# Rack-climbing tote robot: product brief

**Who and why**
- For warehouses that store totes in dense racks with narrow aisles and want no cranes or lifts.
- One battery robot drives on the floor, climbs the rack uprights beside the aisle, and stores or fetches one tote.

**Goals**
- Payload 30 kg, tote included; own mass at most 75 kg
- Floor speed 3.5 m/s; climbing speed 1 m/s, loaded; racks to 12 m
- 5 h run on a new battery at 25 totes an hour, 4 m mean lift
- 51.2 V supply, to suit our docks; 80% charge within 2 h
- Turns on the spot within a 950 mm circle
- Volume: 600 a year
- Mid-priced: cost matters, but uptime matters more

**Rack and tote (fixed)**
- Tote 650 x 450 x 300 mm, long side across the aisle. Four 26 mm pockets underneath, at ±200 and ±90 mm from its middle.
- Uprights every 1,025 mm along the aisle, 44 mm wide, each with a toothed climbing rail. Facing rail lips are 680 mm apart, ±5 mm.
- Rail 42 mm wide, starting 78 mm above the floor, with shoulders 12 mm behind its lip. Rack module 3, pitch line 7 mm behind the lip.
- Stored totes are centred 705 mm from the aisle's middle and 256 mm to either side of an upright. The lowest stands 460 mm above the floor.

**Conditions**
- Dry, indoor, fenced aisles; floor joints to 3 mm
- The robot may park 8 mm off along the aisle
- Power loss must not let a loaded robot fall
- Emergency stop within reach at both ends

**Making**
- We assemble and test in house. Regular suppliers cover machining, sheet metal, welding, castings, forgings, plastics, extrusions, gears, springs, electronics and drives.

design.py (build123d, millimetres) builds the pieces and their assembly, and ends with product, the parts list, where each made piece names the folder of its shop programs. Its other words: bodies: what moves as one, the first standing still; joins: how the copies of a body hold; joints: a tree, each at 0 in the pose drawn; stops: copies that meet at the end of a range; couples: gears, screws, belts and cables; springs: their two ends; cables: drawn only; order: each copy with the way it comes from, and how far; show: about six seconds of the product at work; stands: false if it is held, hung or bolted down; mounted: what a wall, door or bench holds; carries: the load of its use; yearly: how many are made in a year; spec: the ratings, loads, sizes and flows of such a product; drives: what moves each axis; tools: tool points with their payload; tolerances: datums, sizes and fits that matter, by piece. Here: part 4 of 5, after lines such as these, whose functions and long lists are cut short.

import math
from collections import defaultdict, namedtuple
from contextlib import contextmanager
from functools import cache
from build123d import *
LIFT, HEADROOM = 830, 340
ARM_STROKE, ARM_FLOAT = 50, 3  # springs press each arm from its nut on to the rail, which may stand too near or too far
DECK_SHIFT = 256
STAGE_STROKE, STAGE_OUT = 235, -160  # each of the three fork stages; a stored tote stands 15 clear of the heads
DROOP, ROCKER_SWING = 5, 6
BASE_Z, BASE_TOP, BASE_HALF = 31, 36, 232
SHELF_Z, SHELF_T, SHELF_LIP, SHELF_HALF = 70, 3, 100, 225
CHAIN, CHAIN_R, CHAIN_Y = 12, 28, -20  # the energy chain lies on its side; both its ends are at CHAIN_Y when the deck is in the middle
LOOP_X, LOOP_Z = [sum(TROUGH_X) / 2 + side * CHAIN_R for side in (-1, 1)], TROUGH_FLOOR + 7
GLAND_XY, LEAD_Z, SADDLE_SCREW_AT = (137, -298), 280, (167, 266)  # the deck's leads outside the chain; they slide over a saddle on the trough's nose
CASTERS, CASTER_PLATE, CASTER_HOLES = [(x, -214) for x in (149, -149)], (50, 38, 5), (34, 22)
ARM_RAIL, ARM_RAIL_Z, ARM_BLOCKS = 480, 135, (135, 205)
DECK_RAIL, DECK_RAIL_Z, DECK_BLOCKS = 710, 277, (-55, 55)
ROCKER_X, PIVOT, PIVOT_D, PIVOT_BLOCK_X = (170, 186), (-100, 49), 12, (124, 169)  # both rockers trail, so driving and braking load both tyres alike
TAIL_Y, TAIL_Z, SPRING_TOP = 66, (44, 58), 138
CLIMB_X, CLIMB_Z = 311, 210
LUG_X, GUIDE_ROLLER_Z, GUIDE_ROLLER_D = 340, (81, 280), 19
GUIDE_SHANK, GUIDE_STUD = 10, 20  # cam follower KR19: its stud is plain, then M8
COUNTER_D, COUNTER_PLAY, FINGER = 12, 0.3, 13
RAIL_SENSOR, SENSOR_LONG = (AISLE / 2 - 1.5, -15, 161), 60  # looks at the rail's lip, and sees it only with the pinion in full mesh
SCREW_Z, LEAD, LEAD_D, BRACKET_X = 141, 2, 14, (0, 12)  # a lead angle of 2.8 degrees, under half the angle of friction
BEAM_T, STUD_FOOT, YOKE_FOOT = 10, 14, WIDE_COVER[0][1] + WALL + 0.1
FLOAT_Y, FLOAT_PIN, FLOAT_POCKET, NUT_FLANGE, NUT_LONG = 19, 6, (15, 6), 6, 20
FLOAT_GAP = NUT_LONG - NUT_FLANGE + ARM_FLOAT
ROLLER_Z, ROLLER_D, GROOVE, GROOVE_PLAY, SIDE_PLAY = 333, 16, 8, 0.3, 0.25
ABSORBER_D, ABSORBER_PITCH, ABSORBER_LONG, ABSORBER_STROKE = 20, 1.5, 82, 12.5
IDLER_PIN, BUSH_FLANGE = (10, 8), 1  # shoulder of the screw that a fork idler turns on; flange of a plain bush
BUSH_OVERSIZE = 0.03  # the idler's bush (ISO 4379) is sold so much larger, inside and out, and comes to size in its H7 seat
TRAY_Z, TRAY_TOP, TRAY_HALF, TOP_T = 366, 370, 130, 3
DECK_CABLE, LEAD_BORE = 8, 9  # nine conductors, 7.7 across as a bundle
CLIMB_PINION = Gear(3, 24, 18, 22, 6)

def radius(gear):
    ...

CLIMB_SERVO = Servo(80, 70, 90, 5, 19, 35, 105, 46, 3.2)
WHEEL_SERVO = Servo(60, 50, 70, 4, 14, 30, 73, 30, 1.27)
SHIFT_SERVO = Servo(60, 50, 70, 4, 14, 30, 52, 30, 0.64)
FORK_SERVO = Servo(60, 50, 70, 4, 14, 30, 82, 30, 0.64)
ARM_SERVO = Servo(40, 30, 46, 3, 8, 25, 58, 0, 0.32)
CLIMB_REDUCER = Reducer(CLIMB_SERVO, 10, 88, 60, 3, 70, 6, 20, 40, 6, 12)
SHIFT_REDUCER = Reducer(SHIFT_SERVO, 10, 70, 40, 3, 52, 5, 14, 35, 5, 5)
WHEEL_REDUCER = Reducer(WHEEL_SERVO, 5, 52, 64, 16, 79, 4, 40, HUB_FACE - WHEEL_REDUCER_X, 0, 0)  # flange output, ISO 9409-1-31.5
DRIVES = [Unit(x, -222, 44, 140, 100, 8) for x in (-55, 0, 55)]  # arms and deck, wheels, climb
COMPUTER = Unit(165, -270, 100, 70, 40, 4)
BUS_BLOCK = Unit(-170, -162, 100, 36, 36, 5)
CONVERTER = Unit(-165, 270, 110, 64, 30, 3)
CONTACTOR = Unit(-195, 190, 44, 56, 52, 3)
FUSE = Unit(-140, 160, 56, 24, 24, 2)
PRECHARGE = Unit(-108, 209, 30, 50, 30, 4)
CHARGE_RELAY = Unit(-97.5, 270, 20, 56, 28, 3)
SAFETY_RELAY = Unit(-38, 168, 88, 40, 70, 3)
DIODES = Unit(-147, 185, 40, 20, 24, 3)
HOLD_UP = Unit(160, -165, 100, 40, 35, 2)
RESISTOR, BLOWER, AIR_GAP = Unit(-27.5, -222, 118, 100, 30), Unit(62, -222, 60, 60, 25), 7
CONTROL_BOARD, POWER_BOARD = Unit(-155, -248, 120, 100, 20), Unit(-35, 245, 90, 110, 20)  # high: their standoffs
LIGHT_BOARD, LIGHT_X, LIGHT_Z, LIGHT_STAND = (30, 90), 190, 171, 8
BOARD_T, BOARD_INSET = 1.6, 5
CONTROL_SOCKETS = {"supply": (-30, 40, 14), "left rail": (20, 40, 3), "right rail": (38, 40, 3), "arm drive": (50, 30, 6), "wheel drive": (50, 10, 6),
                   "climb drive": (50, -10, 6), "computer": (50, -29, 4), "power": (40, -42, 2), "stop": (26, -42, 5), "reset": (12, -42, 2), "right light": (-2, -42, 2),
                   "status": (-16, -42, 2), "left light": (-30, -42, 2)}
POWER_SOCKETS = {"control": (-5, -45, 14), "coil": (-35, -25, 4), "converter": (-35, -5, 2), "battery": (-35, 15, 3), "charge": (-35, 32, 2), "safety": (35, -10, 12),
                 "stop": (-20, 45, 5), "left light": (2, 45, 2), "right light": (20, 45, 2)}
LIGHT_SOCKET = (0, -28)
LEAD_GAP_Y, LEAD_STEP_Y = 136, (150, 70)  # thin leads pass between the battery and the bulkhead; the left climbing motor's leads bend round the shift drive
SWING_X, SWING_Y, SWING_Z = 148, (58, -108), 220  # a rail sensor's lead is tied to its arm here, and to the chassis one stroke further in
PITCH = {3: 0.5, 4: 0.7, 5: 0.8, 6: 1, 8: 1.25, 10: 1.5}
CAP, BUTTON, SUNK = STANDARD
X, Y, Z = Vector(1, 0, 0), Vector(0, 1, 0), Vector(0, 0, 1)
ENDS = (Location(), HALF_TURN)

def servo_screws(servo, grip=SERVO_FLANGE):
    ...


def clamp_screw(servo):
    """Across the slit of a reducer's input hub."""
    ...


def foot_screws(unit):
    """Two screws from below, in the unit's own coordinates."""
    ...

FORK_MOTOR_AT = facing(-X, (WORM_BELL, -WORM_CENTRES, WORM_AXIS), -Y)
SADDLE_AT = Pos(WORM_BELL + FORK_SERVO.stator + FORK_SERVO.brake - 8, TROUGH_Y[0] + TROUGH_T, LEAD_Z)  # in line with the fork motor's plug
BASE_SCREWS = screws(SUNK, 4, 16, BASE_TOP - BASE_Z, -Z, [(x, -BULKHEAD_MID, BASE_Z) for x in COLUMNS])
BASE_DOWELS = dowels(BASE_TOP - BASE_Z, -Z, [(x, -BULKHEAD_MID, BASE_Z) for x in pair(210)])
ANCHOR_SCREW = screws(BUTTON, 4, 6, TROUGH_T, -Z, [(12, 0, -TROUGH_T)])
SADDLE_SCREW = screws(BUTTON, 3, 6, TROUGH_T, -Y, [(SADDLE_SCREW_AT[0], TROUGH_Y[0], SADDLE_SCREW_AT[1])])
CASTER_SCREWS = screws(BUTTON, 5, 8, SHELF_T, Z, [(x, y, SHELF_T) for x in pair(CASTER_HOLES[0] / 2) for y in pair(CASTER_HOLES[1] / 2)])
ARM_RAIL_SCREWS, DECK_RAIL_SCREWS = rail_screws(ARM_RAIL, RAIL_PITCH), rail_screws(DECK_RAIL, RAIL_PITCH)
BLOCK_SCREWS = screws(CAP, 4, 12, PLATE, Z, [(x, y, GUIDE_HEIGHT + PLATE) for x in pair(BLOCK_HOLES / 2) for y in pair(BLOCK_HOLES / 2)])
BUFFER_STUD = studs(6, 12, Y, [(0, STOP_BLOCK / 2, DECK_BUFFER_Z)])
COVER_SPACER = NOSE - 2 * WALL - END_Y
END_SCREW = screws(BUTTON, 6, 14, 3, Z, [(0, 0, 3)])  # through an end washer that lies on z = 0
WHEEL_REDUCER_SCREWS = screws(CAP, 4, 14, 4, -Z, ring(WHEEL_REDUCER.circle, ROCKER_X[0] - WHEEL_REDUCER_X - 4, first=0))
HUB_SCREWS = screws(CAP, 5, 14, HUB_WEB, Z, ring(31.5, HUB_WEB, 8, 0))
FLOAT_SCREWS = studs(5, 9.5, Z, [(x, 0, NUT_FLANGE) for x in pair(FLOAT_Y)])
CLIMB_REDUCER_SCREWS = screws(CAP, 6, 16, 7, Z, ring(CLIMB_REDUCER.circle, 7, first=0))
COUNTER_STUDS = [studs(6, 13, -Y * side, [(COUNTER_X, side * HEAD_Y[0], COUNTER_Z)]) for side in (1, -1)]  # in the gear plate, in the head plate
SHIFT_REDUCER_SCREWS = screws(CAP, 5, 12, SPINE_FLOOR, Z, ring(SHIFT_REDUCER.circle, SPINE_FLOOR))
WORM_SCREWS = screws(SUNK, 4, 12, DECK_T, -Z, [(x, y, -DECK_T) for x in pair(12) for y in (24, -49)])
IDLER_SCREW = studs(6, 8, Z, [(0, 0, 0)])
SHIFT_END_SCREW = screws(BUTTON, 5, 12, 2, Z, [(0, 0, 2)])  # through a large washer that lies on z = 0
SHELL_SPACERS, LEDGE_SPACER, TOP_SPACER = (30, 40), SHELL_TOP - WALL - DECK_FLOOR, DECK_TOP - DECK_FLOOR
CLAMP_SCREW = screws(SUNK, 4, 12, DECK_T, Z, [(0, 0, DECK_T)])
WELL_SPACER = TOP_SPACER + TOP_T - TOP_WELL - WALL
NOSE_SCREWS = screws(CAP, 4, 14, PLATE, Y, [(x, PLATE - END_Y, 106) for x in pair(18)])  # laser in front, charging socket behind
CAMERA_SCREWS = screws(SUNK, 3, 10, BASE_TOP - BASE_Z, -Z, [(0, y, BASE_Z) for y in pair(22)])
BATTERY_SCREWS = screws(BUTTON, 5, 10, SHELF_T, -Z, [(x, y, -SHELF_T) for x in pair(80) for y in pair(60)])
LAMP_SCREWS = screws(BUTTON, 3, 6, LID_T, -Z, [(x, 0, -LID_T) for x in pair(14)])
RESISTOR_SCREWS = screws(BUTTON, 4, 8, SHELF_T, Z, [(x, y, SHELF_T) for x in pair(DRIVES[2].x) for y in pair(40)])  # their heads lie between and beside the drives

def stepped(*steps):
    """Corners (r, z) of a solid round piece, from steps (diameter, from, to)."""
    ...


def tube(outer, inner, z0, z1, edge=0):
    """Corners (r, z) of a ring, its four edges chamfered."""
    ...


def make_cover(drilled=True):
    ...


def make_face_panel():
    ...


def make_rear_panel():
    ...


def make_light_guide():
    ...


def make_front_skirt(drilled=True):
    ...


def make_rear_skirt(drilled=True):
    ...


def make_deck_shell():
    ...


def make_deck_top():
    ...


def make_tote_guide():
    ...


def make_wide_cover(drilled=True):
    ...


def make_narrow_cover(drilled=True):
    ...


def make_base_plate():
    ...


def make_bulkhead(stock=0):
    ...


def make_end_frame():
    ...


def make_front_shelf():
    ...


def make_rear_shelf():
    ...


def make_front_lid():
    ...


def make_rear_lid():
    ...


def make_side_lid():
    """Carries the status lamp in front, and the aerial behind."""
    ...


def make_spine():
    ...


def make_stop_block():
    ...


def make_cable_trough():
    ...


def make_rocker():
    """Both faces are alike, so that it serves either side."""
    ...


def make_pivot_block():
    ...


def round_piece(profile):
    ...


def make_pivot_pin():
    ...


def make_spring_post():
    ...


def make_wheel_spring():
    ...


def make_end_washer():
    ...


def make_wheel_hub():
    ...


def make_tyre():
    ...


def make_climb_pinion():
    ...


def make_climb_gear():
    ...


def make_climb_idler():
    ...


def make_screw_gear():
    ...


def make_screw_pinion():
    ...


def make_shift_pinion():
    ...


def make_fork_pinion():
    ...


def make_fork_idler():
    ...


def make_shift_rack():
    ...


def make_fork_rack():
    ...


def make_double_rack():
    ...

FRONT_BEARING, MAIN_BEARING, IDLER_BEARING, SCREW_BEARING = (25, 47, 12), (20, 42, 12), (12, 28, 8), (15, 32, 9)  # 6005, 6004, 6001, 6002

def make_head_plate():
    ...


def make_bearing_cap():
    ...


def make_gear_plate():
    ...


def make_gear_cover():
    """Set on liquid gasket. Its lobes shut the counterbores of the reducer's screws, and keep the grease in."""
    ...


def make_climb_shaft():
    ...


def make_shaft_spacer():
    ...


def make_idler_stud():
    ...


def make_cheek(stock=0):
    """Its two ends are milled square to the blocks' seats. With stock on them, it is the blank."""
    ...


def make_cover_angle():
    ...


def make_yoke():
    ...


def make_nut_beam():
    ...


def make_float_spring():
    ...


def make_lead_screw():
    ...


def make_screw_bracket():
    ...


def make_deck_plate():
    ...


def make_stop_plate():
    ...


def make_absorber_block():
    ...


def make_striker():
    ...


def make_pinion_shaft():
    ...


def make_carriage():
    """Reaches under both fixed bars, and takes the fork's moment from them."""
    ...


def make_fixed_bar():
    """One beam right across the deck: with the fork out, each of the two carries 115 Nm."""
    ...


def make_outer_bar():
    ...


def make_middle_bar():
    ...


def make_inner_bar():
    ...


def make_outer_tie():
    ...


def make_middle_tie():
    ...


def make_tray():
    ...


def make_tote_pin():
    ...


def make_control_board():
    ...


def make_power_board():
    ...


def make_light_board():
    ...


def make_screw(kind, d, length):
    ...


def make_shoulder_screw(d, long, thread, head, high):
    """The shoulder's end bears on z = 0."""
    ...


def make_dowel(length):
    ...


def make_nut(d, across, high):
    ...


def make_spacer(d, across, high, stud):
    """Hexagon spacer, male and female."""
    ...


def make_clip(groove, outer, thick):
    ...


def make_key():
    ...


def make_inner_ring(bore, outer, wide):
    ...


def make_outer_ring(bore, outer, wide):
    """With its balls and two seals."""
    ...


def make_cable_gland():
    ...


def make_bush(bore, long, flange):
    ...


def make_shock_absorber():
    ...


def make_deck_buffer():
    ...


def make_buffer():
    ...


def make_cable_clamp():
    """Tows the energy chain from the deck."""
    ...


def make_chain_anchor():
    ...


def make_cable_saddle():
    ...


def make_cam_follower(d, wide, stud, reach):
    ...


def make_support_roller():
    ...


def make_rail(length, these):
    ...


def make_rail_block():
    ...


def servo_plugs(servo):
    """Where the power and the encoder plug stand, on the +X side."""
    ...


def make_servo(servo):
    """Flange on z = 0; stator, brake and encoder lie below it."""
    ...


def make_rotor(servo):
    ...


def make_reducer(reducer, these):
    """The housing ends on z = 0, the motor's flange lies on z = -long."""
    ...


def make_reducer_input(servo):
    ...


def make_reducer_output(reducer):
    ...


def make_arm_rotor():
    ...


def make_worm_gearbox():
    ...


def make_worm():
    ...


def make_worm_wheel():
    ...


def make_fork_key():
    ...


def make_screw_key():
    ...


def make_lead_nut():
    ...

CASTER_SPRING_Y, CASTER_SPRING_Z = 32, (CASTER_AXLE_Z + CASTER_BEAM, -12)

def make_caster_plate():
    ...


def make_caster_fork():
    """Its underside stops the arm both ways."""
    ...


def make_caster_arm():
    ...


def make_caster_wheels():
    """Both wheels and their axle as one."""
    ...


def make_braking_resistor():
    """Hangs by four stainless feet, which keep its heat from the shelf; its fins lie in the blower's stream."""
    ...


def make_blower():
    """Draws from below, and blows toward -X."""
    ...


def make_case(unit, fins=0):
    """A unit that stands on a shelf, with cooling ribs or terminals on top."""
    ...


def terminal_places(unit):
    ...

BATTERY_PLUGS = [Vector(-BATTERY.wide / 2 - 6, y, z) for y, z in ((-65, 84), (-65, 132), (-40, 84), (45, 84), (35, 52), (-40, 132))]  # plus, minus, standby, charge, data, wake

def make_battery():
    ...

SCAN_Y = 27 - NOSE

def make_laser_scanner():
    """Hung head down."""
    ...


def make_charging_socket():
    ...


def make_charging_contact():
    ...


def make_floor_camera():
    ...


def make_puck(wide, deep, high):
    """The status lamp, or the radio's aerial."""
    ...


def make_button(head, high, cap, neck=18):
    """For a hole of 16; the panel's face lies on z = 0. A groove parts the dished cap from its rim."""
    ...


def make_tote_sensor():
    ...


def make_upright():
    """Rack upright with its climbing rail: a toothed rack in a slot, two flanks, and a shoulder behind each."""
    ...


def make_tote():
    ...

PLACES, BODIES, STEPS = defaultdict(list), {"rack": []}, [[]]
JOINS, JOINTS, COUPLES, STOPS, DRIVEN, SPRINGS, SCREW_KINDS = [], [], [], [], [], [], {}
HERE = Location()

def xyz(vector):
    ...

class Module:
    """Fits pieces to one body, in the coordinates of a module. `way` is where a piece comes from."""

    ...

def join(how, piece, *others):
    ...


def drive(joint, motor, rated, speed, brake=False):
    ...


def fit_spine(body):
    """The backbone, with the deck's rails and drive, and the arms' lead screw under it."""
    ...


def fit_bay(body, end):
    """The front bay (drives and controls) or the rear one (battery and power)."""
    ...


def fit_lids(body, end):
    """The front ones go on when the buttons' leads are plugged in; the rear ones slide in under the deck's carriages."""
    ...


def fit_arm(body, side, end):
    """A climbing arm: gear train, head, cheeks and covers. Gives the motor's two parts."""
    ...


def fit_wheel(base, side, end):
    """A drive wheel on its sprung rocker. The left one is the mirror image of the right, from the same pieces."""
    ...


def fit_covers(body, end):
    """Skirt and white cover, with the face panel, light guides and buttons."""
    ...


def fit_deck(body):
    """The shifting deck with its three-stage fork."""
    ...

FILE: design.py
CONTACT_Z = (61, 81)
SIDES = ("right", "left")
LANDING, ARMS_IN = DROOP - LIFT, ARM_STROKE * 360 / LEAD  # the climb down to the floor; the turn of the screw that frees the rails
LANDED = {"fork": -STAGE_OUT, "shift": -DECK_SHIFT, "climb": LANDING}
rack_module, chassis = Module(HERE, "rack"), Module(Pos(0, 0, LIFT), "chassis")
# Before the arms go out, the climb drive turns each pinion by its absolute encoder, so that a tooth faces a gap of the rack.
# The float springs hold the pinions in mesh for the first 32 of lift; from there the counter rollers lock the arms out. Deck and fork move only with both rail sensors on.
# The pinions mesh with open racks and have no guards: they turn only in the fenced aisles.
rack_module.joint("climb", "slide", (0, 0, LIFT + CLIMB_Z), Z, "chassis", range=[LANDING, HEADROOM])
fit_spine(chassis)
for index in (0, 1):
    fit_bay(chassis, index)
# Two motors share the climb, one to each pinion, and give 1,636 N together. Their peak force is for starting, and their drive limits the supply's current to 50 A
for index, hand in enumerate(SIDES):
    drive("climb", fit_arm(chassis, hand, index), 0.92 * CLIMB_SERVO.torque * CLIMB_REDUCER.ratio / radius(CLIMB_PINION) * 1000, 1200, True)
with chassis.bench("floor drive", -Z, 160):
    base_plate = chassis.fit("Base plate")
    chassis.fit("Floor camera")
    chassis.screw(CAMERA_SCREWS)
    for index, hand in enumerate(SIDES):
        fit_wheel(chassis, hand, index)
chassis.dowel(BASE_DOWELS.on(*ENDS), base_plate)
chassis.screw(BASE_SCREWS.on(*ENDS))
fit_lids(chassis, 1)
for index in (0, 1):
    fit_covers(chassis, index)
fit_lids(chassis, 0)
tray_module = fit_deck(chassis)
join("rests", tray_module.fit("Tote", Pos(0, 0, TRAY_TOP)), "Tray-1")
for half_turn in ENDS:  # the rack stands first; the finished robot drives in between its uprights, spreads its arms and climbs
    rack_module.sub(half_turn).steer("Upright", HERE, Z * -LANDING, X * (ARM_STROKE + 10))


# ================================================================ cables
Port = namedtuple("Port", "at way body")
FREE = None  # the bend before this mark flexes; past it the cable is tied to the body of its far end


def port(piece, at, way, copy=1):
    """A point on a copy, and the way a cable leaves it."""
    frame = Plane(Pos(0, 0, -LIFT) * PLACES[piece][copy - 1])
    start = frame.from_local_coords(Vector(at))
    return Port(start, frame.from_local_coords(Vector(at) + way) - start, next(body for body, names in BODIES.items() if f"{piece}-{copy}" in names))


def terminals(piece, unit):
    return [port(piece, at, Z) for at in terminal_places(unit)]


def plugs(piece, servo, copy=1):
    return [port(piece, at, X, copy) for at in servo_plugs(servo)]


def sockets(piece, places):
    return {name: port(piece, (x, y, BOARD_T), Z) for name, (x, y, _) in places.items()}


def cable(d, colour, start, end, *legs):
    """Runs along the axes with bends of three diameters. A leg is (axis, up to where), or an axis alone: until level with the end."""
    corners, free = [start.at], 0
    for leg in legs:
        if leg is FREE:
            free = len(corners) - 1
        else:
            axis, to = leg if isinstance(leg, tuple) else (leg, end.at.dot(leg))
            corners.append(corners[-1] + axis * (to - corners[-1].dot(axis)))
    through = [start]
    for k, (before, corner, after) in enumerate(zip(corners, corners[1:], [*corners[2:], end.at]), 1):
        come, leave = (corner - before).normalized(), (after - corner).normalized()
        through += [Port(corner - come * 3 * d, come, start.body if k < free else end.body)] * (k != free)
        through += [Port(corner + leave * 3 * d, leave, start.body if k < free else end.body)]
    return as_cable(d, colour, [*through, end._replace(way=-end.way)])


def as_cable(d, colour, ports):
    kept = [p for p, before in zip(ports, [None, *ports]) if not before or (p.at - before.at).length > 0.5]
    return {"d": d, "finish": f"{colour} rubber", "through": [[p.body, xyz(p.at + Z * LIFT), xyz(p.way)] for p in kept]}


ARM_DRIVE, WHEEL_DRIVE, CLIMB_DRIVE = (terminals(f"{name} drive", unit) for name, unit in zip(("Arm and deck", "Wheel", "Climb"), DRIVES))
BUS, FUSED, SWITCHED, CONVERTED, DATA, PRECHARGED, CHARGER, SAFETY, EITHER, HELD = (terminals(*args) for args in (
    ("Bus block", BUS_BLOCK), ("Main fuse", FUSE), ("Contactor", CONTACTOR), ("Converter", CONVERTER), ("Computer", COMPUTER),
    ("Precharge unit", PRECHARGE), ("Charge relay", CHARGE_RELAY), ("Safety relay", SAFETY_RELAY), ("Diode module", DIODES), ("Hold-up unit", HOLD_UP)))
PLUS, MINUS, STANDBY, CHARGE, GAUGE, WAKE = (port("Battery", at, -X) for at in BATTERY_PLUGS)
CONTROL, POWER = sockets("Control board", CONTROL_SOCKETS), sockets("Power board", POWER_SOCKETS)
RIGHT_CLIMB, LEFT_CLIMB, RIGHT_WHEEL, LEFT_WHEEL = (plugs(piece, servo, copy) for piece, servo in (("Climb motor", CLIMB_SERVO), ("Wheel motor", WHEEL_SERVO)) for copy in (1, 2))
SHIFTER, SPREADER, FORKER = plugs("Shift motor", SHIFT_SERVO), plugs("Arm motor", ARM_SERVO), plugs("Fork motor", FORK_SERVO)
LIGHTS = [port("Light board", (*LIGHT_SOCKET, BOARD_T), Z, copy) for copy in (1, 2, 3, 4)]
RESET, STOP, ON, REAR = (port(piece, (0, 0, -30), -Z, copy) for piece, copy in (("Reset button", 1), ("Stop button", 1), ("Power button", 1), ("Stop button", 2)))
RAIL_SENSORS, TOTE_SENSORS = ([port(piece, (0, 0, -long), -Z, copy) for copy in (1, 2)] for piece, long in (("Rail sensor", SENSOR_LONG), ("Tote sensor", 36)))
LASER, CAMERA, DOCK = port("Laser scanner", (15, SCAN_Y, 114), Z), port("Floor camera", (0, -15, BASE_TOP + 36), Z), port("Charging socket", (0, SCAN_Y, 114), Z)
STATUS, AERIAL, AIR = port("Status lamp", (0, 0, 0), -Z), port("Aerial", (0, 0, 0), -Z), port("Blower", (13, BLOWER.deep / 2, -5), Y)
DUMP, OVERHEAT = (port("Braking resistor", (x, RESISTOR.deep / 2, -AIR_GAP - 5), Y) for x in (42, -56))
# Where the deck's leads enter and leave the anchor on the trough, and the clamp under the deck
ANCHORED = [Port(Vector(LOOP_X[0], CHAIN_Y + y, LOOP_Z), Y, "chassis") for y in (-8, 8)]
TOWED = [Port(Vector(LOOP_X[1], DECK_SHIFT + CHAIN_Y + y, LOOP_Z), -Y, "deck") for y in (8, -8)]


def joined(*cables):
    return {**cables[0], "through": [point for one in cables for point in one["through"]]}


def deck_cable(*legs):
    """A bundle of chain-rated leads, none over 3.6 across: the chain bends them at 7.5 diameters or more."""
    fixed = cable(DECK_CABLE, "orange", ARM_DRIVE[1], Port(Vector(GLAND_XY[0], -200, LEAD_Z), -Y, "chassis"), *legs, (Z, LEAD_Z))
    start = Port(Vector(FORKER[0].at.X, TOWED[1].at.Y - 40, LEAD_Z), -Y, "deck")
    carried = cable(DECK_CABLE, "orange", start, FORKER[0], (Y, FORKER[0].at.Y - 3 * DECK_CABLE), Z)
    return joined(fixed, as_cable(DECK_CABLE, "orange", [*ANCHORED, *TOWED]), carried)


def looped(d, colour, plug, end, x, z, *legs, step_to=None):
    """A climbing motor's lead: from a tie on its arm it swings in a wide U to a tie on the chassis, at x and z. step_to: its x once it is past the battery."""
    away = Y * math.copysign(1, plug.at.Y)
    tie = Port(plug.at + (plug.way + away) * 3 * d, away, plug.body)
    step = zip((x, step_to), LEAD_STEP_Y) if step_to else ()
    *fixed, last = (Port(Vector(*at, z), -away, "chassis") for at in ((x, tie.at.Y), *step))
    return joined(as_cable(d, colour, [plug, tie, *fixed]), cable(d, colour, last, end, *legs))


def swung(d, colour, sensor, end, arm_legs, *legs):
    """A rail sensor's lead: from a tie on its arm it swings in a long S to a tie on the chassis."""
    side = math.copysign(1, sensor.at.X)
    tie = Port(Vector(side * SWING_X, SWING_Y[0], SWING_Z), Y, sensor.body)
    fixed = Port(Vector(side * (SWING_X - ARM_STROKE), SWING_Y[1], SWING_Z), -Y, "chassis")
    return joined(cable(d, colour, sensor, tie, *arm_legs), cable(d, colour, fixed, end, *legs))


# 51.2 V: battery (20 Ah, 60 A peak) > fuse 70 A > contactor > bus block, in 10 mm2; from its fuses, 50 A and 6 mm2 to the climb drive,
#   25 A and 2.5 mm2 to the wheel drive, 15 A and 1.5 mm2 to the third. The precharge unit fills the drives through 22 ohm before it lets the contactor close.
#   The power button wakes the battery, and asks the control board to shut down.
#   The dock charges the battery at 11 A through the charge relay and its 15 A fuse; the contacts are dead until the control board closes it in the dock.
#   The converter is fed through the diode module (fused 5 A), by the battery's standby outlet or by the charging contacts. So a dock, or a service pack in the socket,
#   starts a robot whose battery has cut out, and charges it. While the reset button is then held, the drives lift their brakes:
#   the robot sinks down the rack on its shorted windings at about 50 mm/s, or is pushed along the floor.
# 24 V: converter (6 A) > power board (fuse 3 A) > safety relay and control board > computer, which feeds the laser and the floor camera.
#   The hold-up unit lies across the converter's output and bridges 0.4 s; the resistor's blower runs from its fused outlet.
#   The converter's second outlet (fused 4 A) runs through two delayed contacts of the safety relay, in series, and then from drive to drive and on to the deck, for the six brakes (60 W).
#   In work, a drive lifts a brake only while its axis moves.
# Climb drive: both climbing motors (25 A, 60 A peak) with their brakes and encoders. It keeps the two in step.
#   Its braking resistor takes up to 1.5 kW: all of a loaded descent (1.1 kW for 10 s, once a minute) when the battery is full. It then runs at about 115 C.
#   Its thermal switch lies in the first stop channel, so a shorted chopper or a still blower opens the contactor.
# Wheel drive: both wheel motors (12 A, 30 A peak) with their brakes and encoders. Arm and deck drive: the arm and shift motors (6 A, 18 A peak), the shift brake, encoders,
#   and 51.2 V, 24 V, CAN and the stop lines through the energy chain to the fork motor's own drive, which works its brake, and feeds and reads the two tote sensors.
# Control board: CAN to each drive; inputs for both rail sensors and the buttons; outputs for the lights, the status lamp and the charge relay.
# Power board: the battery's CAN, the rear lights, and the wiring of the safety relay.
# Stop: both stop buttons lie in each of the safety relay's two channels. It drops RUN at once, and the drives ramp down (wheels 2.2 m/s2, climb 5 m/s2: the tote stays seated).
#   After 2 s it opens both torque-off lines, the contactor and the brakes' supply, and the springs close every brake, whatever a drive does.
#   Only the reset button, through the contactor's mirror contact, starts it again.
# If the supply fails, the climb drive shorts the windings and cuts its brakes at once on the DC side, against varistors. They hold after 25 ms: the robot sinks 3 from rest,
#   and stops in 90 from a descent at 1.2 m/s. Only a rising robot first coasts to rest, for 0.15 s on the hold-up unit, so that its tote stays seated.
#   The wheel brakes stop it from 4 m/s in under 5 m.
CABLES = [
    # Power
    cable(6, "red", PLUS, FUSED[1], X),
    cable(6, "red", FUSED[0], SWITCHED[0], (Z, 155), (Y, 210), X, Y),
    cable(6, "red", SWITCHED[2], BUS[0], (Z, 160), (Y, 250), (Z, 220), (X, -70), Y, X),
    cable(6, "black", MINUS, BUS[1], (X, -55), (Y, -75), (Z, 165), (Y, -115), X, Y),
    cable(3, "red", PRECHARGED[1], FUSED[0], (Z, 125), X, Y),
    cable(3, "red", PRECHARGED[3], SWITCHED[2], (Z, 143), X, Y),
    cable(11, "black", BUS[4], CLIMB_DRIVE[0], (Z, 160), Y, (Z, 245), X),
    cable(8, "black", BUS[3], WHEEL_DRIVE[0], (Z, 215), (Y, -215), X, Y),
    cable(7, "black", BUS[2], ARM_DRIVE[0], (Z, 215), (Y, -225), X, Y),
    cable(6, "black", DOCK, CHARGER[2], (Z, 195), X, Y),
    cable(6, "black", CHARGER[1], CHARGE, Z),
    cable(5, "black", DUMP, CLIMB_DRIVE[1], (Y, -100), (Z, 175), X, (Z, 215), Y),
    cable(4, "black", STANDBY, EITHER[2], X),
    cable(4, "black", CHARGER[2], EITHER[1], (Z, 160), X, Y),
    cable(4, "black", EITHER[0], CONVERTED[2], (Z, 135), (Y, 235), X, Y),
    cable(5, "black", CONVERTED[0], POWER["converter"], (Z, 190), X, Y),
    cable(4, "black", CONVERTED[0], HELD[0], (Z, 125), (Y, 308), (X, -115), (Z, 182), (X, -48), (Y, -141), (X, 92), (Z, 145), X, Y),
    cable(3, "black", AIR, HELD[1], (Y, -116), (Z, 109), (X, 150), (Y, -138), (Z, 135), X, Y),
    cable(4, "black", CONVERTED[1], SAFETY[2], (Z, 140), (Y, 298), (X, -115), (Z, 166), X, Y),
    cable(4, "black", SAFETY[0], CLIMB_DRIVE[7], (Z, 192), (X, -42), (Y, -116), X, Y),
    cable(4, "black", CLIMB_DRIVE[7], WHEEL_DRIVE[7], (Z, 192), X),
    cable(4, "black", WHEEL_DRIVE[7], ARM_DRIVE[7], (Z, 192), X),
    cable(7, "grey", POWER["control"], CONTROL["supply"], (Z, 228), Y, X),
    # Stop circuit and relays
    cable(6, "yellow", SAFETY[1], POWER["safety"], (Z, 175), X, Y),
    cable(4, "yellow", STOP, CONTROL["stop"], (Y, -320), (Z, 190), (X, -90), Y, X),
    cable(3, "yellow", OVERHEAT, CONTROL["stop"], (Y, -116), (Z, 109), (Y, -303), (Z, 135), (X, -110), (Y, -270), X, Y),
    cable(4, "yellow", REAR, POWER["stop"], (Y, 314), (Z, 112), X, Y),
    cable(4, "yellow", PRECHARGED[2], POWER["coil"], (Z, 145), X),
    cable(4, "yellow", PRECHARGED[0], SWITCHED[1], (Z, 145), X),
    cable(3, "grey", CHARGER[0], POWER["charge"], (Z, 140), X, Y),
    # Motors, brakes and encoders
    looped(10, "orange", RIGHT_CLIMB[0], CLIMB_DRIVE[6], -68, 225, Y, X),
    looped(5, "green", RIGHT_CLIMB[1], CLIMB_DRIVE[5], -83, 235, Y, X),
    looped(10, "orange", LEFT_CLIMB[0], CLIMB_DRIVE[4], 20, 226, Y, step_to=DRIVES[2].x),
    looped(5, "green", LEFT_CLIMB[1], CLIMB_DRIVE[3], 30, 226, (Y, -150), (X, 100), Y, X, step_to=70),
    cable(7, "orange", RIGHT_WHEEL[0], WHEEL_DRIVE[6], (Y, -85), FREE, X, (Z, 201), Y),
    cable(5, "green", RIGHT_WHEEL[1], WHEEL_DRIVE[5], (Y, -62), FREE, X, (Z, 230), Y),
    cable(7, "orange", LEFT_WHEEL[0], WHEEL_DRIVE[4], (Y, -75), FREE, X, (Z, 212), Y),
    cable(5, "green", LEFT_WHEEL[1], WHEEL_DRIVE[3], (Y, -65), FREE, (Z, 221), (Y, -105), X, Y),
    cable(6, "orange", SHIFTER[0], ARM_DRIVE[4], (X, -120), (Z, 155), (Y, -80), (Z, 200), Y, X),
    cable(5, "green", SHIFTER[1], ARM_DRIVE[3], (X, -130), (Z, 155), (Y, -80), (Z, 200), Y, X),
    cable(5, "orange", SPREADER[0], ARM_DRIVE[6], (Z, 245), (Y, -70), X, (Z, 200), Y),
    cable(5, "green", SPREADER[1], ARM_DRIVE[5], (Z, 245), (Y, -105), X, (Z, 210), Y),
    deck_cable((Z, 205), (X, 45), (Y, GLAND_XY[1] - 6 * DECK_CABLE), (X, GLAND_XY[0]), (Y, GLAND_XY[1])),
    as_cable(CHAIN, "black", [ANCHORED[1], TOWED[0]]),
    # Control, sensors, buttons and lights
    cable(4, "grey", CONTROL["arm drive"], ARM_DRIVE[2], (Z, 115), (Y, -190), (Z, 200), X, Y),
    cable(4, "grey", CONTROL["wheel drive"], WHEEL_DRIVE[2], (Z, 195), (Y, -205), X, Y),
    cable(4, "grey", CONTROL["climb drive"], CLIMB_DRIVE[2], (Z, 243), (Y, -222), X, Y),
    cable(4, "grey", CONTROL["computer"], DATA[0], (Z, 105), (Y, -310), X, (Z, 135), Y),
    cable(4, "grey", GAUGE, POWER["battery"], X),
    cable(4, "grey", LASER, DATA[1], (Z, 135), X, Y),
    cable(4, "grey", CAMERA, DATA[2], (Z, 105), (Y, -60), (X, 85), Y, (Z, 135), X),
    cable(3, "black", AERIAL, DATA[3], (Z, 245), (X, -5), (Y, LEAD_GAP_Y), (X, 105), Y, X),
    swung(4, "black", RAIL_SENSORS[0], CONTROL["right rail"], [(X, 255), (Y, -70), X, (Y, 70), Z], (Y, -120), (Z, 170), X, Y),
    swung(4, "black", RAIL_SENSORS[1], CONTROL["left rail"], [(X, -255), (Y, 70), X, Z], (Y, -120), (Z, 190), (X, -130), (Y, -170), (X, -165), (Z, 115), X, Y),
    cable(3, "black", TOTE_SENSORS[0], FORKER[1]._replace(at=FORKER[1].at - X * 4), (Z, 310), (Y, 10), (X, 150), (Z, 346), X, Z),
    cable(3, "black", TOTE_SENSORS[1], FORKER[1]._replace(at=FORKER[1].at + X * 4), (Z, 315), X, (Z, 295), (Y, 15), Z),
    cable(3, "grey", RESET, CONTROL["reset"], (Y, -325), (Z, 200), X, Y),
    cable(3, "grey", ON._replace(at=ON.at - X * 4), CONTROL["power"], (Y, -310), (Z, 180), X, Y),
    cable(3, "grey", ON._replace(at=ON.at + X * 4), WAKE, (Y, -295), (Z, 250), (X, 105), (Y, LEAD_GAP_Y), (X, 5), Y, Z),
    cable(3, "grey", STATUS, CONTROL["status"], (Z, 245), X, Y),
    cable(3, "grey", LIGHTS[0], CONTROL["left light"], (Y, -345), (X, -215), Y, X),
    cable(3, "grey", LIGHTS[1], CONTROL["right light"], (Y, -345), (X, 10), (Z, 120), X, Y),
    cable(3, "grey", LIGHTS[2], POWER["right light"], (Y, 345), (X, 170), (Y, 320), X, Y),
    cable(3, "grey", LIGHTS[3], POWER["left light"], (Y, 345), (X, -170), (Y, 315), X, Y),
]


# ================================================================ the pieces
SHEET, BAR, EXTRUDED, GEAR_STEEL, STEEL = "aluminium 5052-H32", "aluminium 6061-T6", "aluminium 6063-T6", "case-hardening steel 16MnCr5", "steel C45"

MADE = {
    ("PC-ABS", "#e6e6e1 plastic"): ["Cover"],
    ("PC-ABS", "#a9adab plastic"): ["Deck shell"],
    ("PC-ABS", "#18191b plastic"): ["Front skirt", "Rear skirt", "Deck top"],
    ("PC-ABS", "#1c357c plastic"): ["Wide cover", "Narrow cover"],
    ("PC", "#1d1e21 plastic"): ["Face panel", "Rear panel"],
    ("acrylic", "#7dffa0 plastic"): ["Light guide"],
    ("acetal (POM)", "black plastic"): ["Tote guide", "Tote pin"],
    ("TPU", "#3a3a3a rubber"): ["Tyre"],
    (SHEET, "aluminium"): ["Front shelf", "Rear shelf"],
    (SHEET, "black paint"): ["Front lid", "Rear lid", "Side lid", "Cable trough", "Bearing cap"],
    (BAR, "aluminium"): ["Base plate", "Bulkhead", "End frame", "Rocker", "Pivot block", "Wheel hub", "Cheek", "Yoke", "Nut beam", "Screw bracket", "Deck plate",
                         "Carriage", "Fixed bar", "Outer tie", "Middle tie", "Stop block", "Absorber block", "Striker"],
    (BAR, "black anodised"): ["Head plate", "Gear plate", "Gear cover", "Tray"],
    (EXTRUDED, "aluminium"): ["Spine", "Cover angle"],
    ("aluminium 7075-T6", "dark grey anodised"): ["Outer bar", "Middle bar", "Inner bar"],
    (GEAR_STEEL, "blackened steel"): ["Climb pinion", "Climb gear", "Climb idler", "Screw gear", "Screw pinion", "Shift pinion", "Fork pinion", "Fork idler"],
    (STEEL, "blackened steel"): ["Shift rack", "Fork rack", "Double rack", "Climb shaft", "Idler stud", "Pivot pin", "Spring post", "Shaft spacer", "Lead screw", "Pinion shaft"],
    ("mild steel S235", "zinc steel"): ["End washer", "Stop plate"],
    ("spring steel", "blackened steel"): ["Wheel spring", "Float spring"],
    ("FR4", "green"): ["Control board", "Power board", "Light board"],
}


def inside(*sets):
    """The tapped holes that sets of screws go into."""
    return [{"male": False, "d": s.d, "pitch": PITCH[s.d], "from": xyz((seat_at * Pos(0, 0, -s.grip)).position), "to": xyz((seat_at * Pos(0, 0, -s.length - 1.5 * PITCH[s.d])).position)}
            for s in sets for seat_at in s.seats]


def through(these, thick):
    """The same, tapped right through a plate."""
    return [{**hole, "to": xyz((seat_at * Pos(0, 0, -these.grip - thick)).position)} for hole, seat_at in zip(inside(these), these.seats)]


def thread(male, d, z0, z1, pitch=None):
    return [{"male": male, "d": d, "pitch": pitch or PITCH[d], "from": [0, 0, z0], "to": [0, 0, z1]}]


def bought(name, finish, grams, threads=None, material="steel", **more):
    return {"bought": name, "finish": finish, "material": material, "grams": grams, **({"threads": threads} if threads else {}), **more}


def spacer(d, high, stud, grams):
    return bought(f"hexagon spacer M{d} x {high:g}, male and female", "zinc steel", grams, thread(True, d, 0, -stud) + thread(False, d, high, high - min(10, high - 2)))


def servo_parts(kind, name, grams):
    return {f"{kind} motor": bought(name, "black paint", round(0.84 * grams)), f"{kind} rotor": bought(name, "steel", round(0.16 * grams))}


def reducer_parts(kind, reducer, these, output, grams):
    name = f"planetary reducer {reducer.servo.frame}, {reducer.ratio}:1, sealed"
    holes = inside(servo_screws(reducer.servo).on(Pos(0, 0, -reducer.long)), *([these] if reducer.key else []))
    return {f"{kind} reducer": bought(name, "aluminium", round(0.56 * grams), holes), f"{kind} reducer input": bought(name, "steel", round(0.12 * grams), inside(clamp_screw(reducer.servo))),
            f"{kind} reducer output": bought(name, "steel", round(0.32 * grams), inside(*(s.on(Pos(0, 0, reducer.reach)) for s in output)))}


def shelf_unit(name, finish, grams, unit, material="aluminium"):
    return bought(name, finish, grams, inside(foot_screws(unit)), material)


WORM_BOX, SOCKET = "worm gearbox size 28, 40:1, hollow shaft 14", "charging socket 58 V 20 A"
CASTER = "sprung twin-wheel AGV castor 60 with plate, polyurethane on ball bearings, 150 kg, 16 km/h"
ROBOT_GRAMS, UPRIGHT_GRAMS, TOTE_GRAMS = 75000, 10000, 2800
BUTTON_THREAD = thread(True, 16, 0, -12, 1)
BOUGHT = {
    **servo_parts("Climb", "servo motor 48 V 1 kW 3.2 Nm with 6 Nm 24 V spring brake and multi-turn encoder", 3500),
    **servo_parts("Wheel", "servo motor 48 V 400 W 1.27 Nm with 1.5 Nm 24 V spring brake and encoder", 1550),
    **servo_parts("Shift", "servo motor 48 V 200 W 0.64 Nm with 24 V spring brake and multi-turn encoder", 1200),
    **servo_parts("Fork", "servo motor 48 V 200 W 0.64 Nm with built-in drive, 24 V spring brake and multi-turn encoder", 1350),
    **servo_parts("Arm", "servo motor 48 V 100 W 0.32 Nm with multi-turn encoder", 480),
    **reducer_parts("Climb", CLIMB_REDUCER, CLIMB_REDUCER_SCREWS, [END_SCREW], 2000),
    **reducer_parts("Wheel", WHEEL_REDUCER, WHEEL_REDUCER_SCREWS, [HUB_SCREWS], 1100),
    **reducer_parts("Shift", SHIFT_REDUCER, SHIFT_REDUCER_SCREWS, [SHIFT_END_SCREW], 900),
    "Worm gearbox": bought(WORM_BOX, "aluminium", 560, inside(WORM_SCREWS, servo_screws(FORK_SERVO).on(FORK_MOTOR_AT)), "aluminium"),
    "Worm": bought(WORM_BOX, "steel", 150, inside(clamp_screw(FORK_SERVO))),
    "Worm wheel": bought(WORM_BOX, "bronze", 220),
    **{f"{hand.title()}-hand nut": bought(f"flanged nut Tr14x2, {hand} hand", "bronze", 130, thread(False, LEAD_D, 0, NUT_LONG, LEAD) + through(FLOAT_SCREWS, NUT_FLANGE), "bronze") for hand in SIDES},
    "Float screw": bought("shoulder screw ISO 7379 6 x 30, M5", "blackened steel", 11, thread(True, 5, 0, -FLOAT_SCREWS.length)),
    "Idler screw": bought("low-head shoulder screw 10 x 8, M6 x 8", "blackened steel", 11, thread(True, 6, 0, -IDLER_SCREW.length)),
    "Idler bush": bought("flanged plain bush 10 x 12 x 7", "bronze", 3, material="bronze"),
    "Shock absorber": bought("hydraulic shock absorber M20 x 1.5, stroke 12.5, 41 J", "blackened steel", 130, thread(True, ABSORBER_D, 0, -ABSORBER_LONG, ABSORBER_PITCH)),
    "Absorber nut": bought("lock nut M20 x 1.5, 24 across flats", "blackened steel", 9, thread(False, ABSORBER_D, 0, 6, ABSORBER_PITCH)),
    "Deck buffer": bought("polyurethane buffer 25 x 25, 80 Shore A, with stud M6 x 12", "black rubber", 22, thread(True, 6, 0, -BUFFER_STUD.length), "rubber"),
    "Large washer": bought("large washer DIN 440 M5, 18 x 2", "zinc steel", 3.6),
    "Gear spacer": bought("shim ring DIN 988 20 x 28 x 1", "steel", 2.4),
    "Arm rail": bought(f"profile rail HGR15 x {ARM_RAIL}", "steel", 680),
    "Deck rail": bought(f"profile rail HGR15 x {DECK_RAIL}", "steel", 1020),
    "Rail block": bought("ball guide block HGH15CA", "steel", 180, inside(BLOCK_SCREWS)),
    "Buffer": bought("polyurethane stop 12 x 13 on a steel sleeve, for M5", "black plastic", 4),
    "Retaining washer": bought("large washer ISO 7093 M4", "zinc steel", 0.8),
    "Cable clamp": bought("towing arm of the energy chain, with strain relief, M4", "black plastic", 11, inside(CLAMP_SCREW), "PA6"),
    "Chain anchor": bought("fixed end of the energy chain, with strain relief, M4", "black plastic", 6, inside(ANCHOR_SCREW), "PA6"),
    "Cable saddle": bought("screw-on cable saddle 10, M3", "black plastic", 3, inside(SADDLE_SCREW.on(SADDLE_AT.inverse())), "PA6"),
    "Guide roller": bought("cam follower KR19, sealed", "blackened steel", 33, thread(True, 8, -GUIDE_SHANK, -GUIDE_STUD)),
    "Counter roller": bought("cam follower 12 x 7, M6 x 13, sealed", "blackened steel", 10, thread(True, 6, 0, -COUNTER_STUDS[0].length)),
    "Fork roller": bought("stud track roller 16 x 9, M6 x 9.5, with thrust pad, sealed", "steel", 16, thread(True, 6, 0, -9.5)),
    "Support roller": bought("track roller 26 x 44 on two ball bearings", "steel", 70),
    "Pivot bush": bought("flanged plain bush 12 x 14 x 12", "bronze", 6, material="bronze"),
    "Droop pad": bought("rubber washer 20 x 8.7 x 8", "black rubber", 3, material="rubber"),
    "Gland nut": bought("gland lock nut M16 x 1.5", "nickel", 3, thread(False, 16, 0, 3, 1.5), "brass"),
    "Key": bought("parallel key DIN 6885 A 6 x 6 x 25", "steel", 7),
    "Screw key": bought("parallel key DIN 6885 A 5 x 5 x 10", "steel", 2),
    "Fork key": bought("parallel key DIN 6885 A 5 x 5 x 25", "steel", 5),
    "Caster plate": bought(CASTER, "zinc steel", 90, through(CASTER_SCREWS, CASTER_PLATE[2])),
    "Caster fork": bought(CASTER, "zinc steel", 130),
    "Caster spring": bought(CASTER, "blackened steel", 7),
    "Caster arm": bought(CASTER, "zinc steel", 70),
    "Caster wheels": bought(CASTER, "dark grey plastic", 150, material="TPU"),
    "Cover spacer": spacer(5, COVER_SPACER, 7, 18),
    "Light spacer": spacer(3, LIGHT_STAND, 6, 2),
    "Shell spacer": spacer(4, SHELL_SPACERS[0], 6, 9),
    "Brow spacer": spacer(4, SHELL_SPACERS[1], 6, 12),
    "Ledge spacer": spacer(4, LEDGE_SPACER, 6, 13),
    "Top spacer": spacer(4, TOP_SPACER, 6, 18),
    "Well spacer": spacer(4, WELL_SPACER, 6, 16),
    "Battery": bought("LiFePO4 battery pack 51.2 V 20 Ah with protection board, thermistor and wake input", "dark grey paint", 9500, inside(BATTERY_SCREWS), "aluminium"),
    "Climb drive": shelf_unit("two-axis servo drive 48 V 2 x 25 A, 60 A peak, with safe stop, dynamic brake and fast 24 V brake outputs", "black anodised", 700, DRIVES[2]),
    "Wheel drive": shelf_unit("two-axis servo drive 48 V 2 x 12 A, 30 A peak, with safe stop and 24 V brake outputs", "black anodised", 600, DRIVES[1]),
    "Arm and deck drive": shelf_unit("two-axis servo drive 48 V 2 x 6 A, 18 A peak, with safe stop and 24 V brake output", "black anodised", 550, DRIVES[0]),
    "Computer": shelf_unit("navigation computer 24 V 12 W with Wi-Fi", "aluminium", 300, COMPUTER),
    "Bus block": shelf_unit("two-pole distribution block 100 A with branch fuses of 50, 25 and 15 A", "grey plastic", 180, BUS_BLOCK, "PA6"),
    "Converter": shelf_unit("DC converter 48 V to 24 V 150 W, with a second outlet fused 4 A", "aluminium", 320, CONVERTER),
    "Contactor": shelf_unit("DC contactor 100 A with 24 V 4 W coil and mirror contact", "black plastic", 200, CONTACTOR, "PA6"),
    "Main fuse": shelf_unit("bolt-down fuse 70 A 58 V in its holder", "black plastic", 50, FUSE, "PA6"),
    "Precharge unit": shelf_unit("precharge unit 48 V, 22 ohm, with contactor output", "black plastic", 70, PRECHARGE, "PA6"),
    "Charge relay": shelf_unit("DC relay 60 V 20 A with 24 V 0.8 W coil and 15 A fuse", "black plastic", 50, CHARGE_RELAY, "PA6"),
    "Safety relay": shelf_unit("two-channel safety relay 24 V 3 W, with monitored reset and five delayed contacts 6 A", "yellow plastic", 220, SAFETY_RELAY, "PA6"),
    "Diode module": shelf_unit("diode module 60 V 2 x 10 A with 5 A fuse", "black plastic", 40, DIODES, "PA6"),
    "Hold-up unit": shelf_unit("supercapacitor buffer module 24 V 1 F, with an outlet fused 1 A", "grey plastic", 130, HOLD_UP, "PA6"),
    "Braking resistor": bought("finned braking resistor 2 ohm 300 W with 150 C thermal switch, on stainless feet", "aluminium", 520, inside(RESISTOR_SCREWS), "aluminium"),
    "Blower": bought("radial blower 60 x 60 x 25, 24 V 3 W, 16 m3/h", "black plastic", 55, material="PBT-GF30"),
    "Laser scanner": bought("laser scanner 24 V 3 W", "#3c3d40 plastic", 150, inside(NOSE_SCREWS), "PC"),
    "Charging socket": bought(SOCKET, "black plastic", 160, inside(NOSE_SCREWS), "PA6"),
    "Charging contact": bought(SOCKET, "nickel", 12, material="copper"),
    "Floor camera": bought("code camera 24 V 3 W with ring lamp", "black paint", 120, inside(CAMERA_SCREWS), "aluminium"),
    "Status lamp": bought("status lamp 24 V 1 W", "#7dffb8 plastic", 15, inside(LAMP_SCREWS), "PC"),
    "Aerial": bought("Wi-Fi puck aerial", "black plastic", 20, inside(LAMP_SCREWS), "ABS"),
    "Stop button": bought("emergency stop button 16 mm, two break contacts, 24 V 3 A", "#d8323c plastic", 25, BUTTON_THREAD, "PA6"),
    "Power button": bought("push button 16 mm, two make contacts, 24 V 3 A", "stainless steel", 20, BUTTON_THREAD),
    "Reset button": bought("push button 16 mm with black cap, 24 V 3 A", "black plastic", 12, BUTTON_THREAD, "PA6"),
    "Button nut": bought("panel nut M16 x 1", "nickel", 3, thread(False, 16, 0, 3, 1), "brass"),
    "Rail sensor": bought("inductive sensor M8 x 1, 2.5 mm range, 24 V", "black paint", 20, thread(True, 8, 0, -SENSOR_LONG, 1)),
    "Tote sensor": bought("photoelectric sensor M12 x 1, 24 V", "black plastic", 18, thread(True, 12, 0, -30, 1), "PA6"),
    "Upright": bought("rack upright with climbing rail and module 3 rack, 1.5 m piece", "zinc steel", UPRIGHT_GRAMS),
    "Tote": bought("tote 650 x 450 x 300", "#6d7073 plastic", TOTE_GRAMS, material="PP", prop=True),
    **{name: {"bought": size, "finish": "zinc steel"} for name, size in SCREW_KINDS.items()},
    **{f"Bearing {size} {part} ring": {"bought": f"BEARING {size}"} for size in (6005, 6004, 6002, 6001) for part in ("inner", "outer")},
    **{name: {"bought": size} for name, size in (("Clip 9", "DIN6799 9"), ("Clip 12", "DIN6799 12"), ("Sensor nut", "ISO4035 M12x1"),
                                                 ("Rail sensor nut", "ISO4035 M8x1"), ("Clinch nut", "CLINCH M4"), ("Board standoff", "STANDOFF M3x20"),
                                                 ("Blower standoff", "STANDOFF M4x10"), ("Cable gland", "GLAND M16"), ("Dowel 3x10", "ISO2338 3x10"), ("Dowel 3x20", "ISO2338 3x20"))},
}


def copies(name, piece):
    return [place * piece for place in PLACES[name]]


if __name__ == "__main__":
    assembly = Compound(children=[
        *copies("Spine", make_spine()),  # Spine
        *copies("Deck rail", make_rail(DECK_RAIL, DECK_RAIL_SCREWS)),  # Deck rail
        *copies("Rail block", make_rail_block()),  # Rail block
        *copies("Buffer", make_buffer()),  # Buffer
        *copies("Carriage", make_carriage()),  # Carriage
        *copies("Stop block", make_stop_block()),  # Stop block
        *copies("Deck buffer", make_deck_buffer()),  # Deck buffer
        *copies("Shift reducer", make_reducer(SHIFT_REDUCER, SHIFT_REDUCER_SCREWS)),  # Shift reducer
        *copies("Shift reducer input", make_reducer_input(SHIFT_SERVO)),  # Shift reducer input
        *copies("Shift reducer output", make_reducer_output(SHIFT_REDUCER)),  # Shift reducer output
        *copies("Shift motor", make_servo(SHIFT_SERVO)),  # Shift motor
        *copies("Shift rotor", make_rotor(SHIFT_SERVO)),  # Shift rotor
        *copies("Shift pinion", make_shift_pinion()),  # Shift pinion
        *copies("Large washer", round_piece(tube(18, 5.5, 0, 2))),  # Large washer
        *copies("Screw bracket", make_screw_bracket()),  # Screw bracket
        *copies("Bearing 6002 inner ring", make_inner_ring(*SCREW_BEARING)),  # Bearing 6002 inner ring
        *copies("Bearing 6002 outer ring", make_outer_ring(*SCREW_BEARING)),  # Bearing 6002 outer ring
        *copies("Retaining washer", round_piece(tube(12, 4.3, -1, 0))),  # Retaining washer
        *copies("Lead screw", make_lead_screw()),  # Lead screw
        *copies("Screw key", make_screw_key()),  # Screw key
        *copies("Screw gear", make_screw_gear()),  # Screw gear
        *copies("Clip 12", make_clip(12, 23, 1.3)),  # Clip 12
        *copies("Arm motor", make_servo(ARM_SERVO)),  # Arm motor
        *copies("Arm rotor", make_arm_rotor()),  # Arm rotor
        *copies("Screw pinion", make_screw_pinion()),  # Screw pinion
        *copies("Front shelf", make_front_shelf()),  # Front shelf
        *copies("Board standoff", round_piece(tube(4.2, 3, 0, CONTROL_BOARD.high))),  # Board standoff
        *copies("Bulkhead", make_bulkhead()),  # Bulkhead
        *copies("Arm rail", make_rail(ARM_RAIL, ARM_RAIL_SCREWS)),  # Arm rail
        *copies("End frame", make_end_frame()),  # End frame
        *copies("Laser scanner", make_laser_scanner()),  # Laser scanner
        *copies("Light spacer", make_spacer(3, 5.5, LIGHT_STAND, 6)),  # Light spacer
        *copies("Light board", make_light_board()),  # Light board
        *copies("Cover spacer", make_spacer(5, 8, COVER_SPACER, 7)),  # Cover spacer
        *copies("Caster plate", make_caster_plate()),  # Caster plate
        *copies("Caster fork", make_caster_fork()),  # Caster fork
        *copies("Caster spring", round_piece(tube(14, 9.6, 0, CASTER_SPRING_Z[1] - CASTER_SPRING_Z[0]))),  # Caster spring
        *copies("Caster arm", make_caster_arm()),  # Caster arm
        *copies("Caster wheels", make_caster_wheels()),  # Caster wheels
        *copies("Blower standoff", round_piece(tube(7.1, 4, 0, SHELF_T + AIR_GAP))),  # Blower standoff
        *copies("Braking resistor", make_braking_resistor()),  # Braking resistor
        *copies("Blower", make_blower()),  # Blower
        *copies("Arm and deck drive", make_case(DRIVES[0], fins=9)),  # Arm and deck drive
        *copies("Wheel drive", make_case(DRIVES[1], fins=9)),  # Wheel drive
        *copies("Climb drive", make_case(DRIVES[2], fins=9)),  # Climb drive
        *copies("Computer", make_case(COMPUTER, fins=3)),  # Computer
        *copies("Bus block", make_case(BUS_BLOCK)),  # Bus block
        *copies("Hold-up unit", make_case(HOLD_UP)),  # Hold-up unit
        *copies("Control board", make_control_board()),  # Control board
        *copies("Front lid", make_front_lid()),  # Front lid
        *copies("Status lamp", make_puck(40, 20, 14)),  # Status lamp
        *copies("Clinch nut", round_piece([(2, -0.9), (2.7, -0.9), (2.7, 0), (3.95, 0), (3.95, 2), (2, 2)])),  # Clinch nut
        *copies("Cable gland", make_cable_gland()),  # Cable gland
        *copies("Rear shelf", make_rear_shelf()),  # Rear shelf
        *copies("Charging socket", make_charging_socket()),  # Charging socket
        *copies("Charging contact", make_charging_contact()),  # Charging contact
        *copies("Converter", make_case(CONVERTER, fins=2)),  # Converter
        *copies("Contactor", make_case(CONTACTOR)),  # Contactor
        *copies("Main fuse", make_case(FUSE)),  # Main fuse
        *copies("Precharge unit", make_case(PRECHARGE)),  # Precharge unit
        *copies("Charge relay", make_case(CHARGE_RELAY)),  # Charge relay
        *copies("Safety relay", make_case(SAFETY_RELAY)),  # Safety relay
        *copies("Diode module", make_case(DIODES)),  # Diode module
        *copies("Battery", make_battery()),  # Battery
        *copies("Power board", make_power_board()),  # Power board
        *copies("Rear lid", make_rear_lid()),  # Rear lid
        *copies("Side lid", make_side_lid()),  # Side lid
        *copies("Aerial", make_puck(44, 36, 12)),  # Aerial
        *copies("Gear plate", make_gear_plate()),  # Gear plate
        *copies("Idler stud", make_idler_stud()),  # Idler stud
        *copies("End washer", make_end_washer()),  # End washer
        *copies("Climb reducer", make_reducer(CLIMB_REDUCER, CLIMB_REDUCER_SCREWS)),  # Climb reducer
        *copies("Climb reducer input", make_reducer_input(CLIMB_SERVO)),  # Climb reducer input
        *copies("Climb reducer output", make_reducer_output(CLIMB_REDUCER)),  # Climb reducer output
        *copies("Climb motor", make_servo(CLIMB_SERVO)),  # Climb motor
        *copies("Climb rotor", make_rotor(CLIMB_SERVO)),  # Climb rotor
        *copies("Climb shaft", make_climb_shaft()),  # Climb shaft
        *copies("Bearing 6005 inner ring", make_inner_ring(*FRONT_BEARING)),  # Bearing 6005 inner ring
        *copies("Bearing 6005 outer ring", make_outer_ring(*FRONT_BEARING)),  # Bearing 6005 outer ring
        *copies("Bearing 6004 inner ring", make_inner_ring(*MAIN_BEARING)),  # Bearing 6004 inner ring
        *copies("Bearing 6004 outer ring", make_outer_ring(*MAIN_BEARING)),  # Bearing 6004 outer ring
        *copies("Shaft spacer", make_shaft_spacer()),  # Shaft spacer
        *copies("Key", make_key()),  # Key
        *copies("Climb pinion", make_climb_pinion()),  # Climb pinion
        *copies("Gear spacer", round_piece(tube(28, 20.1, 0, 1))),  # Gear spacer
        *copies("Climb gear", make_climb_gear()),  # Climb gear
        *copies("Climb idler", make_climb_idler()),  # Climb idler
        *copies("Bearing 6001 inner ring", make_inner_ring(*IDLER_BEARING)),  # Bearing 6001 inner ring
        *copies("Bearing 6001 outer ring", make_outer_ring(*IDLER_BEARING)),  # Bearing 6001 outer ring
        *copies("Clip 9", make_clip(9, 18.5, 1.1)),  # Clip 9
        *copies("Gear cover", make_gear_cover()),  # Gear cover
        *copies("Support roller", make_support_roller()),  # Support roller
        *copies("Head plate", make_head_plate()),  # Head plate
        *copies("Bearing cap", make_bearing_cap()),  # Bearing cap
        *copies("Guide roller", make_cam_follower(GUIDE_ROLLER_D, 11, 8, GUIDE_STUD)),  # Guide roller
        *copies("Counter roller", make_cam_follower(COUNTER_D, 7, 6, COUNTER_STUDS[0].length)),  # Counter roller
        *copies("Yoke", make_yoke()),  # Yoke
        *copies("Cheek", make_cheek()),  # Cheek
        *copies("Nut beam", make_nut_beam()),  # Nut beam
        *copies("Cover angle", make_cover_angle()),  # Cover angle
        *copies("Float spring", make_float_spring()),  # Float spring
        *copies("Float screw", make_shoulder_screw(FLOAT_PIN, FLOAT_GAP + BEAM_T + ARM_FLOAT, FLOAT_SCREWS, 10, 4.5)),  # Float screw
        *copies("Right-hand nut", make_lead_nut()),  # Right-hand nut
        *copies("Wide cover", make_wide_cover()),  # Wide cover
        *copies("Narrow cover", make_narrow_cover()),  # Narrow cover
        *copies("Rail sensor", round_piece(stepped((8, -SENSOR_LONG, 0)))),  # Rail sensor
        *copies("Rail sensor nut", make_nut(8, 13, 4)),  # Rail sensor nut
        *copies("Left-hand nut", make_lead_nut()),  # Left-hand nut
        *copies("Base plate", make_base_plate()),  # Base plate
        *copies("Floor camera", make_floor_camera()),  # Floor camera
        *copies("Pivot block", make_pivot_block()),  # Pivot block
        *copies("Pivot bush", make_bush(PIVOT_D, 12, 20)),  # Pivot bush
        *copies("Droop pad", round_piece(tube(20, 8.7, 0, TAIL_Z[0] - BASE_TOP))),  # Droop pad
        *copies("Rocker", make_rocker()),  # Rocker
        *copies("Pivot pin", make_pivot_pin()),  # Pivot pin
        *copies("Wheel reducer", make_reducer(WHEEL_REDUCER, WHEEL_REDUCER_SCREWS)),  # Wheel reducer
        *copies("Wheel reducer input", make_reducer_input(WHEEL_SERVO)),  # Wheel reducer input
        *copies("Wheel reducer output", make_reducer_output(WHEEL_REDUCER)),  # Wheel reducer output
        *copies("Wheel motor", make_servo(WHEEL_SERVO)),  # Wheel motor
        *copies("Wheel rotor", make_rotor(WHEEL_SERVO)),  # Wheel rotor
        *copies("Wheel hub", make_wheel_hub()),  # Wheel hub
        *copies("Tyre", make_tyre()),  # Tyre
        *copies("Wheel spring", make_wheel_spring()),  # Wheel spring
        *copies("Spring post", make_spring_post()),  # Spring post
        *copies("Cover", make_cover()),  # Cover
        *copies("Face panel", make_face_panel()),  # Face panel
        *copies("Light guide", make_light_guide()),  # Light guide
        *copies("Reset button", make_button(20, 7, 13, 20)),  # Reset button
        *copies("Button nut", make_nut(16, 19, 3)),  # Button nut
        *copies("Stop button", make_button(28, 15, 14)),  # Stop button
        *copies("Power button", make_button(18, 6, 12)),  # Power button
        *copies("Front skirt", make_front_skirt()),  # Front skirt
        *copies("Rear panel", make_rear_panel()),  # Rear panel
        *copies("Rear skirt", make_rear_skirt()),  # Rear skirt
        *copies("Cable trough", make_cable_trough()),  # Cable trough
        *copies("Chain anchor", make_chain_anchor()),  # Chain anchor
        *copies("Cable saddle", make_cable_saddle()),  # Cable saddle
        *copies("Gland nut", make_nut(16, 19, 3)),  # Gland nut
        *copies("Deck plate", make_deck_plate()),  # Deck plate
        *copies("Worm gearbox", make_worm_gearbox()),  # Worm gearbox
        *copies("Worm", make_worm()),  # Worm
        *copies("Worm wheel", make_worm_wheel()),  # Worm wheel
        *copies("Pinion shaft", make_pinion_shaft()),  # Pinion shaft
        *copies("Fork key", make_fork_key()),  # Fork key
        *copies("Fork motor", make_servo(FORK_SERVO)),  # Fork motor
        *copies("Fork rotor", make_rotor(FORK_SERVO)),  # Fork rotor
        *copies("Shift rack", make_shift_rack()),  # Shift rack
        *copies("Fixed bar", make_fixed_bar()),  # Fixed bar
        *copies("Stop plate", make_stop_plate()),  # Stop plate
        *copies("Fork roller", make_cam_follower(ROLLER_D, GROOVE + 1 - SIDE_PLAY, 6, 9.5)),  # Fork roller
        *copies("Shell spacer", make_spacer(4, 7, SHELL_SPACERS[0], 6)),  # Shell spacer
        *copies("Brow spacer", make_spacer(4, 7, SHELL_SPACERS[1], 6)),  # Brow spacer
        *copies("Ledge spacer", make_spacer(4, 7, LEDGE_SPACER, 6)),  # Ledge spacer
        *copies("Top spacer", make_spacer(4, 7, TOP_SPACER, 6)),  # Top spacer
        *copies("Well spacer", make_spacer(4, 7, WELL_SPACER, 6)),  # Well spacer
        *copies("Cable clamp", make_cable_clamp()),  # Cable clamp
        *copies("Outer tie", make_outer_tie()),  # Outer tie
        *copies("Outer bar", make_outer_bar()),  # Outer bar
        *copies("Middle tie", make_middle_tie()),  # Middle tie
        *copies("Middle bar", make_middle_bar()),  # Middle bar
        *copies("Absorber block", make_absorber_block()),  # Absorber block
        *copies("Shock absorber", make_shock_absorber()),  # Shock absorber
        *copies("Absorber nut", make_nut(ABSORBER_D, 24, 6)),  # Absorber nut
        *copies("Inner bar", make_inner_bar()),  # Inner bar
        *copies("Striker", make_striker()),  # Striker
        *copies("Fork rack", make_fork_rack()),  # Fork rack
        *copies("Double rack", make_double_rack()),  # Double rack
        *copies("Fork pinion", make_fork_pinion()),  # Fork pinion
        *copies("Fork idler", make_fork_idler()),  # Fork idler
        *copies("Idler bush", make_bush(IDLER_PIN[0] + BUSH_OVERSIZE, 7, 18)),  # Idler bush
        *copies("Idler screw", make_shoulder_screw(*IDLER_PIN, IDLER_SCREW, 16, 3)),  # Idler screw
        *copies("Tray", make_tray()),  # Tray
        *copies("Tote pin", make_tote_pin()),  # Tote pin
        *copies("Deck shell", make_deck_shell()),  # Deck shell
        *copies("Deck top", make_deck_top()),  # Deck top
        *copies("Tote sensor", make_tote_sensor()),  # Tote sensor
        *copies("Sensor nut", make_nut(12, 18, 6)),  # Sensor nut
        *copies("Tote guide", make_tote_guide()),  # Tote guide
        *copies("Tote", make_tote()),  # Tote
        *copies("Upright", make_upright()),  # Upright
        *copies("Dowel 3x10", make_dowel(10)),  # Dowel 3x10
        *copies("Dowel 3x20", make_dowel(20)),  # Dowel 3x20
        *copies("Button screw M3x6", make_screw(BUTTON, 3, 6)),  # Button screw M3x6
        *copies("Button screw M4x10", make_screw(BUTTON, 4, 10)),  # Button screw M4x10
        *copies("Button screw M4x14", make_screw(BUTTON, 4, 14)),  # Button screw M4x14
        *copies("Button screw M4x6", make_screw(BUTTON, 4, 6)),  # Button screw M4x6
        *copies("Button screw M4x8", make_screw(BUTTON, 4, 8)),  # Button screw M4x8
        *copies("Button screw M5x10", make_screw(BUTTON, 5, 10)),  # Button screw M5x10
        *copies("Button screw M5x12", make_screw(BUTTON, 5, 12)),  # Button screw M5x12
        *copies("Button screw M5x20", make_screw(BUTTON, 5, 20)),  # Button screw M5x20
        *copies("Button screw M5x8", make_screw(BUTTON, 5, 8)),  # Button screw M5x8
        *copies("Button screw M6x14", make_screw(BUTTON, 6, 14)),  # Button screw M6x14
        *copies("Cap screw M3x16", make_screw(CAP, 3, 16)),  # Cap screw M3x16
        *copies("Cap screw M4x10", make_screw(CAP, 4, 10)),  # Cap screw M4x10
        *copies("Cap screw M4x12", make_screw(CAP, 4, 12)),  # Cap screw M4x12
        *copies("Cap screw M4x14", make_screw(CAP, 4, 14)),  # Cap screw M4x14
        *copies("Cap screw M4x16", make_screw(CAP, 4, 16)),  # Cap screw M4x16
        *copies("Cap screw M4x20", make_screw(CAP, 4, 20)),  # Cap screw M4x20
        *copies("Cap screw M4x30", make_screw(CAP, 4, 30)),  # Cap screw M4x30
        *copies("Cap screw M4x45", make_screw(CAP, 4, 45)),  # Cap screw M4x45
        *copies("Cap screw M5x12", make_screw(CAP, 5, 12)),  # Cap screw M5x12
        *copies("Cap screw M5x14", make_screw(CAP, 5, 14)),  # Cap screw M5x14
